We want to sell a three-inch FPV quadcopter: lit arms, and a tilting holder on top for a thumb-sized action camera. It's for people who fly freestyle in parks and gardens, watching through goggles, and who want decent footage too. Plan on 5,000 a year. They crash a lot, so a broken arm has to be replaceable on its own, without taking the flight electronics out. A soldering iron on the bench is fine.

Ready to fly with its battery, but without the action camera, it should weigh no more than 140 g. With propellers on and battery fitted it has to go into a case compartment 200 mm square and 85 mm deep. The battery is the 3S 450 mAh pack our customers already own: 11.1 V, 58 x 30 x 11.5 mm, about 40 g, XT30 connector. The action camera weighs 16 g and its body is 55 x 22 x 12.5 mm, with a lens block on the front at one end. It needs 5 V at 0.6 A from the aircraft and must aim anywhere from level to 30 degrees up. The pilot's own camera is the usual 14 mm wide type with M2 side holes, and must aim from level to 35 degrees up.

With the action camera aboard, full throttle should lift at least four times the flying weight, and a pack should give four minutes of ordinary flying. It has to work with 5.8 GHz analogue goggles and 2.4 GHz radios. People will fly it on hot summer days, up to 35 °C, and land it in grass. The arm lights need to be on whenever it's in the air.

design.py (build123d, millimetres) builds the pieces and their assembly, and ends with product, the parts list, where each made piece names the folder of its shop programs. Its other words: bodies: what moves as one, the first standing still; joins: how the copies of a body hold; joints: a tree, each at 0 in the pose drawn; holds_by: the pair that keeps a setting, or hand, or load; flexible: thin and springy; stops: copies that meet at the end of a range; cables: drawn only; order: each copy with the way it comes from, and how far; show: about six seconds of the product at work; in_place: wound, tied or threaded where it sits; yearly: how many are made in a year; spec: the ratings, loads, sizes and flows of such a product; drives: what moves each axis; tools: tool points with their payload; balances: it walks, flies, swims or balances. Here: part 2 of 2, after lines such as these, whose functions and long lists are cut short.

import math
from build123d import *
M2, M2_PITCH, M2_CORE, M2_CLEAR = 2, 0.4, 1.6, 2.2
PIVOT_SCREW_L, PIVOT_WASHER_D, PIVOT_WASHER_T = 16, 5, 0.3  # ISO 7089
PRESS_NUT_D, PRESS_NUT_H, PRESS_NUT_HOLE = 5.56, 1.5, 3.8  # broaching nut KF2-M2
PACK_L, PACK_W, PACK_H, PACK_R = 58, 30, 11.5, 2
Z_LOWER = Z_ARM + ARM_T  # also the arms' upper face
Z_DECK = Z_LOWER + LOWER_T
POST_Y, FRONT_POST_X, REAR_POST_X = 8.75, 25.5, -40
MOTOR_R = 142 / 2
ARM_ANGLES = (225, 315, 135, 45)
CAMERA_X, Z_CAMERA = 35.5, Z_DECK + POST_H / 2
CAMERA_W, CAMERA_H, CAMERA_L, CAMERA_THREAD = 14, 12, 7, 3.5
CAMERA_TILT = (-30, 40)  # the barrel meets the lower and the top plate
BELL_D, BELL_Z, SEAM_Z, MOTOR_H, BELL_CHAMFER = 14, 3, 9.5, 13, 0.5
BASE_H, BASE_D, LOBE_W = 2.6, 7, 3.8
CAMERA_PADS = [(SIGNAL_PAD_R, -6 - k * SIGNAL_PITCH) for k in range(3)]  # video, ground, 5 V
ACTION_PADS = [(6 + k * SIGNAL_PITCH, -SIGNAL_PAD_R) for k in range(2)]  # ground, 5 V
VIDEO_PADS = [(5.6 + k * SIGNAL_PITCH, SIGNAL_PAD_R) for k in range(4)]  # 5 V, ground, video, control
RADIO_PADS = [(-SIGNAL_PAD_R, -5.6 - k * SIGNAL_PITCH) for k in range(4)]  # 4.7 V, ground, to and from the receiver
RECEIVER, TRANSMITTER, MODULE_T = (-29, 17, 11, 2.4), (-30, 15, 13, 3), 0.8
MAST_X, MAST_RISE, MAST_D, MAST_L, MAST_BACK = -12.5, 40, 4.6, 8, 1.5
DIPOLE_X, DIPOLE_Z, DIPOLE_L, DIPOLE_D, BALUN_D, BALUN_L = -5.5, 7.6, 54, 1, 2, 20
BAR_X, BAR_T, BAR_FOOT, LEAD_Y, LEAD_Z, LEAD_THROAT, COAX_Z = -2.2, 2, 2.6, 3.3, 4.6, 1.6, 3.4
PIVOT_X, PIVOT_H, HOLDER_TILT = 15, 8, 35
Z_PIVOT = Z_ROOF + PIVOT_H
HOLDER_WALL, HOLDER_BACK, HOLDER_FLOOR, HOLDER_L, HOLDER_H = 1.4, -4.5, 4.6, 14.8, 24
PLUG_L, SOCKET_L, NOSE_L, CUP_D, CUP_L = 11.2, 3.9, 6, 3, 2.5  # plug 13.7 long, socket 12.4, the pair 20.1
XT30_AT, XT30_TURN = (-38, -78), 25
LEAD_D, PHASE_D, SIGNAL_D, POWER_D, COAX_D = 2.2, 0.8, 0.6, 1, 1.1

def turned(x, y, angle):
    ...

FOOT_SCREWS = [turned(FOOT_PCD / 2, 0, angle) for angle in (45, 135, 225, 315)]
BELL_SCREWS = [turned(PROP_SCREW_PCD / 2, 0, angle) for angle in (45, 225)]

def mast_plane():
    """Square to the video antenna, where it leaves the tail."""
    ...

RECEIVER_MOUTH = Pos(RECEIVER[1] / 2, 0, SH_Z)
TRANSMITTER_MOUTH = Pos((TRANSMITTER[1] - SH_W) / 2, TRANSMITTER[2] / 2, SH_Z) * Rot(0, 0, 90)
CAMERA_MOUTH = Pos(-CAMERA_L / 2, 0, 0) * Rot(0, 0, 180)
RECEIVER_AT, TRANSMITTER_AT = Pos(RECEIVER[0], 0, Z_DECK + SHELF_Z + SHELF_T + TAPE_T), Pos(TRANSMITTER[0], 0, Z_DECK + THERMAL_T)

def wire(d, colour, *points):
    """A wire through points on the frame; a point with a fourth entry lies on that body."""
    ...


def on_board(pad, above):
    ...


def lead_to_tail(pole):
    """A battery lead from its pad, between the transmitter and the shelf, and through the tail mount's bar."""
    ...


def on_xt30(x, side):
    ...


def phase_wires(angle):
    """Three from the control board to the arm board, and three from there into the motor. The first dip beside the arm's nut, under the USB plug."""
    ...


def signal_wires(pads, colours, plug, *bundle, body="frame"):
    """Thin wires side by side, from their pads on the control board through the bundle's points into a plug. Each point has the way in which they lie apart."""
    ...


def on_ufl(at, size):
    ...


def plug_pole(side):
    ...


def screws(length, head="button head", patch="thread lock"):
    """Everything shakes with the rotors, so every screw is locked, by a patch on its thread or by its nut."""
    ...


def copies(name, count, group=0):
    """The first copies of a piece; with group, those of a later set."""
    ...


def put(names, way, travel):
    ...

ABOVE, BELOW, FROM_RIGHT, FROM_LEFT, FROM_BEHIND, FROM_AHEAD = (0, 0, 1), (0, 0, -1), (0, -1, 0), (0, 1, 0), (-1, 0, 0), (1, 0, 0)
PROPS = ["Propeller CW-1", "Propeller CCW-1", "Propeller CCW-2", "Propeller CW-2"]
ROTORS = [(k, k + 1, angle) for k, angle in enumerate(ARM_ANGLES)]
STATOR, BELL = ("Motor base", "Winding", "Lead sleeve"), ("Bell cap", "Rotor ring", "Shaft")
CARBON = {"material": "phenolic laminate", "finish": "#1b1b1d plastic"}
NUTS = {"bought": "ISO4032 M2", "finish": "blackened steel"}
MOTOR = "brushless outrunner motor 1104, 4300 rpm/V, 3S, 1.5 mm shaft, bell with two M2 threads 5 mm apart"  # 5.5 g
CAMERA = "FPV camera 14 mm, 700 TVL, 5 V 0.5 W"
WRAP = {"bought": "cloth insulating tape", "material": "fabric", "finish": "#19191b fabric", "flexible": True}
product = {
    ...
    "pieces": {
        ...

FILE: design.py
        "Motor base": {"bought": MOTOR, "material": "aluminium", "finish": "aluminium", "grams": 0.8,
                       "threads": [{"male": False, "d": M2, "pitch": M2_PITCH, "from": [x, y, 0], "to": [x, y, BASE_H]} for x, y in FOOT_SCREWS]},
        "Winding": {"bought": MOTOR, "material": "copper", "finish": "copper", "grams": 2},
        "Lead sleeve": {"bought": MOTOR, "material": "rubber", "finish": "#e2502c rubber", "grams": 0.05},
        "Bell cap": {"bought": MOTOR, "material": "aluminium", "finish": "aluminium", "grams": 0.8,
                     "threads": [{"male": False, "d": M2, "pitch": M2_PITCH, "from": [x, y, MOTOR_H - SEAM_Z], "to": [x, y, 0]} for x, y in BELL_SCREWS]},
        "Rotor ring": {"bought": MOTOR, "material": "steel", "finish": "aluminium", "grams": 1.6},
        "Shaft": {"bought": MOTOR, "material": "stainless steel", "finish": "stainless steel", "grams": 0.25},
        "Propeller CW": {"bought": "propeller 3016, three blades, 1.5 mm push-on bore, two M2 holes 5 mm apart, clockwise", "material": "PC", "finish": "clear"},
        "Propeller CCW": {"bought": "propeller 3016, three blades, 1.5 mm push-on bore, two M2 holes 5 mm apart, anticlockwise", "material": "PC", "finish": "clear"},
        "Adhesive film": {"bought": "double-sided insulating tape 0.2 mm", "material": "PET", "finish": "black plastic"},
        "Arm board": {"folder": "arm_board", "material": "FR4", "finish": "black plastic"},
        "Inner wrap": WRAP,
        "Outer wrap": WRAP,
        "Control board": {"folder": "control_board", "material": "FR4", "finish": "black plastic"},
        "Grommet": {"bought": "silicone damping grommet M2 for a 3 mm hole", "material": "silicone", "finish": "black rubber"},
        "Capacitor": {"bought": "surface-mount polymer capacitor 220 uF 25 V, 6.3 x 7.7", "material": "aluminium", "finish": "aluminium", "grams": 0.4},
        "Thermal pad": {"bought": "insulating thermal pad 0.5 mm, 3 W/m K, adhesive on one side", "material": "silicone", "finish": "#5a5c60 rubber"},
        "Cable tie": {"bought": "heat-stabilised cable tie 2.5 x 100", "material": "PA6", "finish": "black plastic", "flexible": True},
        "Module plug": {"bought": "1 mm plug SHR-04V-S, 4 pins", "material": "PA6", "finish": "#d9d4c4 plastic"},
        "Camera plug": {"bought": "1 mm plug SHR-03V-S, 3 pins", "material": "PA6", "finish": "#d9d4c4 plastic"},
        "Foam tape": {"bought": "double-sided foam tape 1 mm", "material": "foam", "finish": "black rubber"},
        "Receiver": {"bought": "radio receiver module 2.4 GHz, 11 x 17, 5 V 0.3 W", "material": "FR4", "finish": "black plastic", "grams": 0.7},
        "Video transmitter": {"bought": "video transmitter module 5.8 GHz 25 to 200 mW, 5 V 1.5 W", "material": "FR4", "finish": "#4a4b4e plastic", "grams": 1.1},
        "Video antenna": {"bought": "whip antenna 5.8 GHz on U.FL coax", "material": "rubber", "finish": "black rubber", "grams": 0.3},
        "Receiver antenna": {"bought": "T dipole antenna 2.4 GHz on U.FL coax", "material": "rubber", "finish": "#a8402f rubber", "grams": 0.3},
        "Camera": {"bought": CAMERA, "material": "ABS", "finish": "black plastic", "grams": 2,
                   "threads": [{"male": False, "d": M2, "pitch": M2_PITCH, "from": [0, side * CAMERA_W / 2, 0], "to": [0, side * (CAMERA_W / 2 - CAMERA_THREAD), 0]} for side in (-1, 1)]},
        "Camera lens": {"bought": CAMERA, "material": "glass", "finish": "#9a9ca0 plastic", "grams": 0.1},
        "Friction washer": {"bought": "rubber washer 2 x 5 x 1", "material": "rubber", "finish": "black rubber"},
        "Action camera plug": {"bought": "1.25 mm plug 51021-0200, 2 pins", "material": "PA6", "finish": "#d9d4c4 plastic", "grams": 0.1},
        "XT30 plug": {"bought": "XT30U plug, 15 A, 30 A peak", "material": "PA6", "finish": "#dcb21e plastic", "grams": 0.8},
        "XT30 socket": {"bought": "XT30U socket, 15 A, 30 A peak", "material": "PA6", "finish": "#dcb21e plastic", "grams": 0.9},
        "Battery": {"bought": "lithium polymer battery pack 3S 11.1 V 450 mAh 75C", "material": "lithium polymer", "finish": "#202022 plastic", "grams": 40},
        "Battery pad": {"folder": "battery_pad", "material": "foam", "finish": "black rubber"},
        "Battery tray": {"folder": "battery_tray", **CARBON},
        "Strap": {"bought": "hook-and-loop battery strap 10 mm", "material": "fabric", "finish": "#19191b fabric", "flexible": True},
        "Arm screw": screws(8), "Stack screw": screws(12), "Post screw": screws(6),
        "Motor screw": screws(5),  # a longer one would reach the winding
        # Adhesive cracks the propellers' PC, the camera's ABS and the holder base's PETG, so these go in dry. A nylon patch also grips again after a
        # propeller is changed or a tilt is reset
        "Propeller screw": screws(8, patch="nylon"),  # a longer one would reach the bearing tube
        "Camera screw": screws(5, patch="nylon"), "Pivot screw": screws(PIVOT_SCREW_L, "cap head", patch="nylon"),
        "Base screw": screws(8, patch=None), "Base nut": {"bought": "ISO10511 M2", "finish": "blackened steel"},
        "Pivot washer": {"bought": "ISO7089 M2", "finish": "blackened steel"},
        "Press nut": {"bought": "broaching press nut KF2-M2", "material": "steel", "finish": "zinc steel",
                      "threads": [{"male": False, "d": M2, "pitch": M2_PITCH, "from": [0, 0, -PRESS_NUT_H], "to": [0, 0, PRESS_NUT_H]}]},
        "Arm nut": NUTS, "Stack nut": NUTS, "Pivot nut": NUTS,
    },
    "bodies": {
        "frame": [],
        **{f"rotor {n}": [*[f"{name}-{n}" for name in BELL], PROPS[k], *copies("Propeller screw", 2, k)] for k, n, _ in ROTORS},
        "camera": ["Camera-1", "Camera lens-1", "Camera plug-1", *copies("Camera screw", 2)],
        "holder": ["Holder-1"],
    },
    "joins": [
        *[join for k, n, _ in ROTORS for join in (
            [PROPS[k], f"Shaft-{n}", "press"],  # pushed on with a thumb, and prised off under its hub
            [f"Adhesive film-{n}", f"Arm-{n}", "glue"], [f"Arm board-{n}", f"Adhesive film-{n}", "glue"], [f"Inner wrap-{n}", f"Arm-{n}", "glue"])],
        ["Outer wrap-1", "Arm-2", "glue"], ["Outer wrap-2", "Arm-4", "glue"],
        *[[nut, "Lower plate-1", "press"] for nut in copies("Press nut", 4)],
        ["Capacitor-1", "Control board-1", "solder"],
        ["Foam tape-1", "Tail mount-1", "glue"], ["Receiver-1", "Foam tape-1", "glue"],
        ["Thermal pad-1", "Lower plate-1", "glue"], ["Cable tie-1", "Lower plate-1", "tie"], ["Cable tie-1", "Video transmitter-1", "tie"],
        ["Module plug-1", "Video transmitter-1", "press"], ["Module plug-2", "Receiver-1", "press"], ["Camera plug-1", "Camera-1", "press"],
        ["Video antenna-1", "Tail mount-1", "press"], ["Receiver antenna-1", "Tail mount-1", "snap"],
        ["Battery pad-1", "Clamp plate-1", "glue"], ["Battery tray-1", "Strap-1", "glue"],
        ["Strap-1", "Lower plate-1", "tie"], ["Strap-1", "Battery-1", "tie"],  # drawn tight through a buckle and shut on its hooks
        ["XT30 socket-1", "XT30 plug-1", "press"],  # held by its sprung pins and parted by hand
    ],
    "joints": [
        *[{"name": f"rotor {n}", "type": "hinge", "on": "frame", "moves": f"rotor {n}", "at": [*turned(MOTOR_R, 0, angle), Z_LOWER], "axis": [0, 0, 1]} for _, n, angle in ROTORS],
        {"name": "camera tilt", "type": "hinge", "on": "frame", "moves": "camera", "at": [CAMERA_X, 0, Z_CAMERA], "axis": [0, -1, 0], "range": list(CAMERA_TILT),
         "holds_by": ["Friction washer-1", "Camera-1"]},
        {"name": "holder tilt", "type": "hinge", "on": "frame", "moves": "holder", "at": [PIVOT_X, 0, Z_PIVOT], "axis": [0, -1, 0], "range": [0, HOLDER_TILT],
         "holds_by": ["Holder base-1", "Holder-1"]},  # the soft lug fills the fork, and the pivot screw squeezes the cheeks onto it
    ],
    "stops": [
        {"joint": "camera tilt", "at": CAMERA_TILT[0], "between": ["Camera-1", "Lower plate-1"]},
        {"joint": "camera tilt", "at": CAMERA_TILT[1], "between": ["Camera-1", "Top plate-1"]},
        *[{"joint": "holder tilt", "at": at, "between": ["Holder-1", "Holder base-1"]} for at in (0, HOLDER_TILT)],
    ],
    # 2.2 mN m per A: 4 A rated and 7 A peak; the speed is unloaded, 4300 rpm/V on 11.1 V. At 4 A a propeller turns about 32,000 rpm and lifts 1.5 N; hover takes 2.1 mN m
    "drives": [{"joint": f"rotor {n}", "by": [f"Winding-{n}", f"Rotor ring-{n}"], "rated": 0.009, "peak": 0.015, "speed": 4300 * 11.1 * 6, "brake": False} for _, n, _ in ROTORS],
    "tools": [{"on": "Holder-1", "at": [PIVOT_X + HOLDER_BACK + HOLDER_L / 2, 0, Z_PIVOT + HOLDER_FLOOR + HOLDER_H / 2], "payload_kg": 0.016}],  # the thumb camera
    "balances": True,
    # Rails
    #   11.1 V, 16 A rated and 28 A peak: the 3S pack (33 A), through the XT30 pair and two 18 AWG leads to the control board, across its 220 uF.
    #     Hover takes about 3 A; the pair's 15 A is passed only in bursts at full throttle.
    #     As on all such aircraft there is no fuse and no cut-off, which would drop it from the sky: the controller reads the pack's volts and
    #     warns on the display. The pack is charged off the aircraft, through a balance lead that is left off
    #   5 V, 2 A: the step-down converter on the control board, for the cameras and the transmitter, 1 A, and for the next rail
    #   4.7 V, 1 A: through a diode from the 5 V, or through another from the USB socket on the bench; the receiver and the next rail take 0.25 A
    #   3.3 V, 0.5 A: the regulator on the control board, for its processors, gyro and on-screen display
    # Loads
    #   motors 1 to 4, 4 A rated and 7 A peak: a bridge of six transistors each on the control board, its high sides on push-pull drivers; three wires to the arm board, three on into the motor
    #   rotor angle: from the back-EMF on those wires; there are no encoders, and the bridges brake the rotors
    #   arm LEDs, 11 mA: between two phases on each arm board
    #   camera, 5 V 0.1 A: three wires and a plug, its video into the on-screen display
    #   video transmitter, 5 V 0.3 A: four wires and a plug, with video and the control that holds it at 25 mW until the aircraft is armed; coax to the whip
    #   receiver, 4.7 V 0.06 A: four wires and a plug, with a serial port; coax to the dipole
    #   action camera, 5 V 0.6 A: two wires to the white plug
    #   stop: the radio's arming switch, or loss of its signal, shuts all bridges; parting the XT30 pair isolates the pack
    "cables": [
        wire(LEAD_D, "red", *lead_to_tail(0), (-49.6, -3.7, 26.9), (-55.5, -6.6, 22.7), (-61.4, -14.6, 20),
             (-63.5, -27, 19.5), (-63, -43, 19.2), (-64.5, -57, 17.5), (-67, -67.5, 14), (-67.1, -75.6, 10.6), (-63.3, -80.7, 6.6), (-57.6, -82.4, 3.9),
             on_xt30(-PLUG_L - CUP_L, 1)),
        wire(LEAD_D, "black", *lead_to_tail(1), (-50.8, 3.4, 26.9), (-55.1, 0.5, 23.6), (-57.3, -7.8, 17.6),
             (-60, -17, 16.5), (-62, -28, 16.2), (-65, -43, 16), (-68.5, -56, 15.5), (-71.5, -70, 13), (-70, -80.5, 9), (-64, -86.6, 5.2), (-56.6, -87.8, 3.3),
             on_xt30(-PLUG_L - CUP_L, -1)),
        wire(LEAD_D, "red", on_xt30(SOCKET_L + CUP_L, 1), (-27.9, -66.5, 2.6), (-26.7, -57.1, 2.6), (-34, -40, 4), (-40.4, -24.9, 6.5), (-39.6, -15.1, 8), (-36.1, -10.4, 8.7), (-PACK_L / 2, -8, 9)),
        wire(LEAD_D, "black", on_xt30(SOCKET_L + CUP_L, -1), (-24.1, -69.3, 2.6), (-23.9, -56, 2.6), (-31.5, -39, 4), (-37.8, -25.8, 5.4), (-37.5, -18.2, 5.9), (-34.9, -14, 6.2), (-PACK_L / 2, -11, 6.6)),
        *[lead for angle in ARM_ANGLES for lead in phase_wires(angle)],
        *signal_wires(CAMERA_PADS, ("yellow", "black", "red"), Pos(CAMERA_X, 0, Z_CAMERA) * CAMERA_MOUTH,
                      ((19.5, 5, 32.5), (0, -1, 0)), ((23, 2.5, 33.8), (0, -1, 0)), body="camera"),
        *signal_wires(VIDEO_PADS, ("red", "black", "yellow", "green"), TRANSMITTER_AT * TRANSMITTER_MOUTH,
                      ((-10.5, 12, 31.8), (-1, 1, 2)), ((-17, 10, 30), (0, 1, 0)), ((-23.3, 10.8, 27.8), (-1, 1, 0))),
        *signal_wires(RADIO_PADS[::-1], ("yellow", "white", "black", "red"), RECEIVER_AT * RECEIVER_MOUTH,
                      ((-8.5, -11, 33), (1, 1, -1)), ((-12, -5.5, 36), (1, 1, 0)), ((-15.3, -1.2, 36.6), (1, 2, 0))),
        wire(POWER_D, "black", on_board(ACTION_PADS[0], POWER_D / 2), (20, -5, 33), (27.1, -1, 35), (29.5, 2, 38.8), (27.8, 3.9, 44.2), (28.4, 5, 49), (32.6, 8, 55), (35.9, 12, 59.1), (34.7, 15, 61.6),
             (30.8, 16.1, 61.9), (27.6, 14.4, 59.3), plug_pole(-1)),
        wire(POWER_D, "red", on_board(ACTION_PADS[1], POWER_D / 2), (21, -6, 32.5), (27.5, -2.6, 35), (29.3, 0.1, 39.3), (27.3, 1.3, 44.5), (27.3, 2.5, 50), (30.5, 4.5, 56), (34.1, 8.5, 59), (36.2, 12.7, 60.5),
             (34.9, 16.2, 60.7), (31.4, 17.3, 59.6), (28.3, 15, 57.2), plug_pole(1)),
        # The loop in the whip's coax lets the whip be lifted out of the mast
        wire(COAX_D, "black", on_ufl(TRANSMITTER_AT, TRANSMITTER), (REAR_POST_X + BAR_X, 0, Z_DECK + COAX_Z), (-47, -1, 27.6), (-52.5, -1.5, 28.6), (-54.5, 2, 30.4), (-51.5, 4, 32), (-49.3, 1.6, 33.6),
             tuple((Pos(REAR_POST_X, 0, Z_DECK) * mast_plane().offset(-MAST_BACK).location).position)),
        wire(COAX_D, "black", on_ufl(RECEIVER_AT, RECEIVER), (-40.5, 0, 36.8), (-44.3, 0, 35.3), (REAR_POST_X + DIPOLE_X, 0, Z_DECK + DIPOLE_Z + BALUN_D / 2)),
    ],
    "order": [
        {"put": ["Lower plate-1"]}, put(copies("Press nut", 4), ABOVE, 5),
        put(copies("Stack screw", 4), BELOW, 14), put(copies("Stack nut", 4), ABOVE, 12),
        *[put(f"Arm-{n}", BELOW, 5) for _, n, _ in ROTORS],
        put("Clamp plate-1", BELOW, 5), put(copies("Arm screw", 8), BELOW, 10), put(copies("Arm nut", 4), ABOVE, 12),
        put(copies("Post", 4), ABOVE, 12), put(copies("Post screw", 4), BELOW, 10),
        put(copies("Adhesive film", 4), ABOVE, 5), put(copies("Arm board", 4), ABOVE, 5),
        *[put([f"{name}-{n}" for name in STATOR + BELL], ABOVE, 10) for _, n, _ in ROTORS], put(copies("Motor screw", 16), BELOW, 8),
        put("Battery pad-1", BELOW, 5), {"put": ["Strap-1"], "in_place": "threaded"}, put("Battery tray-1", FROM_BEHIND, PACK_L),
        put("Thermal pad-1", ABOVE, 18), put("Video transmitter-1", ABOVE, 18), {"put": ["Cable tie-1"], "in_place": "tied"},
        {"group": "controller", "steps": [{"put": ["Control board-1"]}, put("Capacitor-1", ABOVE, 6), put(copies("Grommet", 4), BELOW, 5)]},
        put("@controller", ABOVE, 16), put(copies("Stack nut", 4, 1), ABOVE, 10), put("Module plug-1", FROM_LEFT, 6),
        {"put": [*copies("Inner wrap", 4), *copies("Outer wrap", 2)], "in_place": "wound"},
        {"group": "tail", "steps": [{"put": ["Tail mount-1"]}, put("Foam tape-1", ABOVE, 8), put("Receiver-1", ABOVE, 8), put("Receiver antenna-1", BELOW, 10)]},
        put("@tail", ABOVE, 16), put("Module plug-2", FROM_AHEAD, 4), put("Video antenna-1", mast_plane().z_dir, 10),
        {"group": "nose", "steps": [
            {"put": ["Camera-1", "Camera lens-1"]},
            *[put(f"{name}-{n}", way, 6) for name in ("Friction washer", "Side plate", "Camera screw") for n, way in ((1, FROM_RIGHT), (2, FROM_LEFT))]]},
        put("@nose", ABOVE, 18), put("Camera plug-1", FROM_BEHIND, 4),
        {"group": "lid", "steps": [{"put": ["Top plate-1"]}, put("Holder base-1", ABOVE, 5), put(copies("Base screw", 2), ABOVE, 12), put(copies("Base nut", 2), BELOW, 5)]},
        put("@lid", ABOVE, 10), put(copies("Post screw", 4, 1), ABOVE, 8),
        put("Holder-1", ABOVE, 12), put("Pivot washer-1", FROM_RIGHT, 6), put("Pivot washer-2", FROM_LEFT, 6),
        put("Pivot screw-1", FROM_RIGHT, 20), put("Pivot nut-1", FROM_LEFT, 6),
        put("Action camera plug-1", FROM_LEFT, 10),
        put("XT30 plug-1", FROM_RIGHT, 10), put(PROPS, ABOVE, 6), put(copies("Propeller screw", 8), ABOVE, 10),
        put("Battery-1", FROM_BEHIND, PACK_L), put("XT30 socket-1", (*turned(1, 0, XT30_TURN), 0), 8),
    ],
    "show": [
        {"move": {"camera tilt": 35, "holder tilt": 25}, "seconds": 1.2},
        {"move": {"rotor 1": -720, "rotor 2": 720, "rotor 3": 720, "rotor 4": -720}, "seconds": 1.5},
        {"light": True, "seconds": 0.1},  # the arms light from the motors' phases
        {"move": {"rotor 1": -3600, "rotor 2": 3600, "rotor 3": 3600, "rotor 4": -3600}, "seconds": 3, "steady": True},
    ],
    # An estimate: about 73 g dry, 8 g of holder, and 49 g of pack, strap and tray
    "spec": {"grams": 130, "volts": 11.1},
}
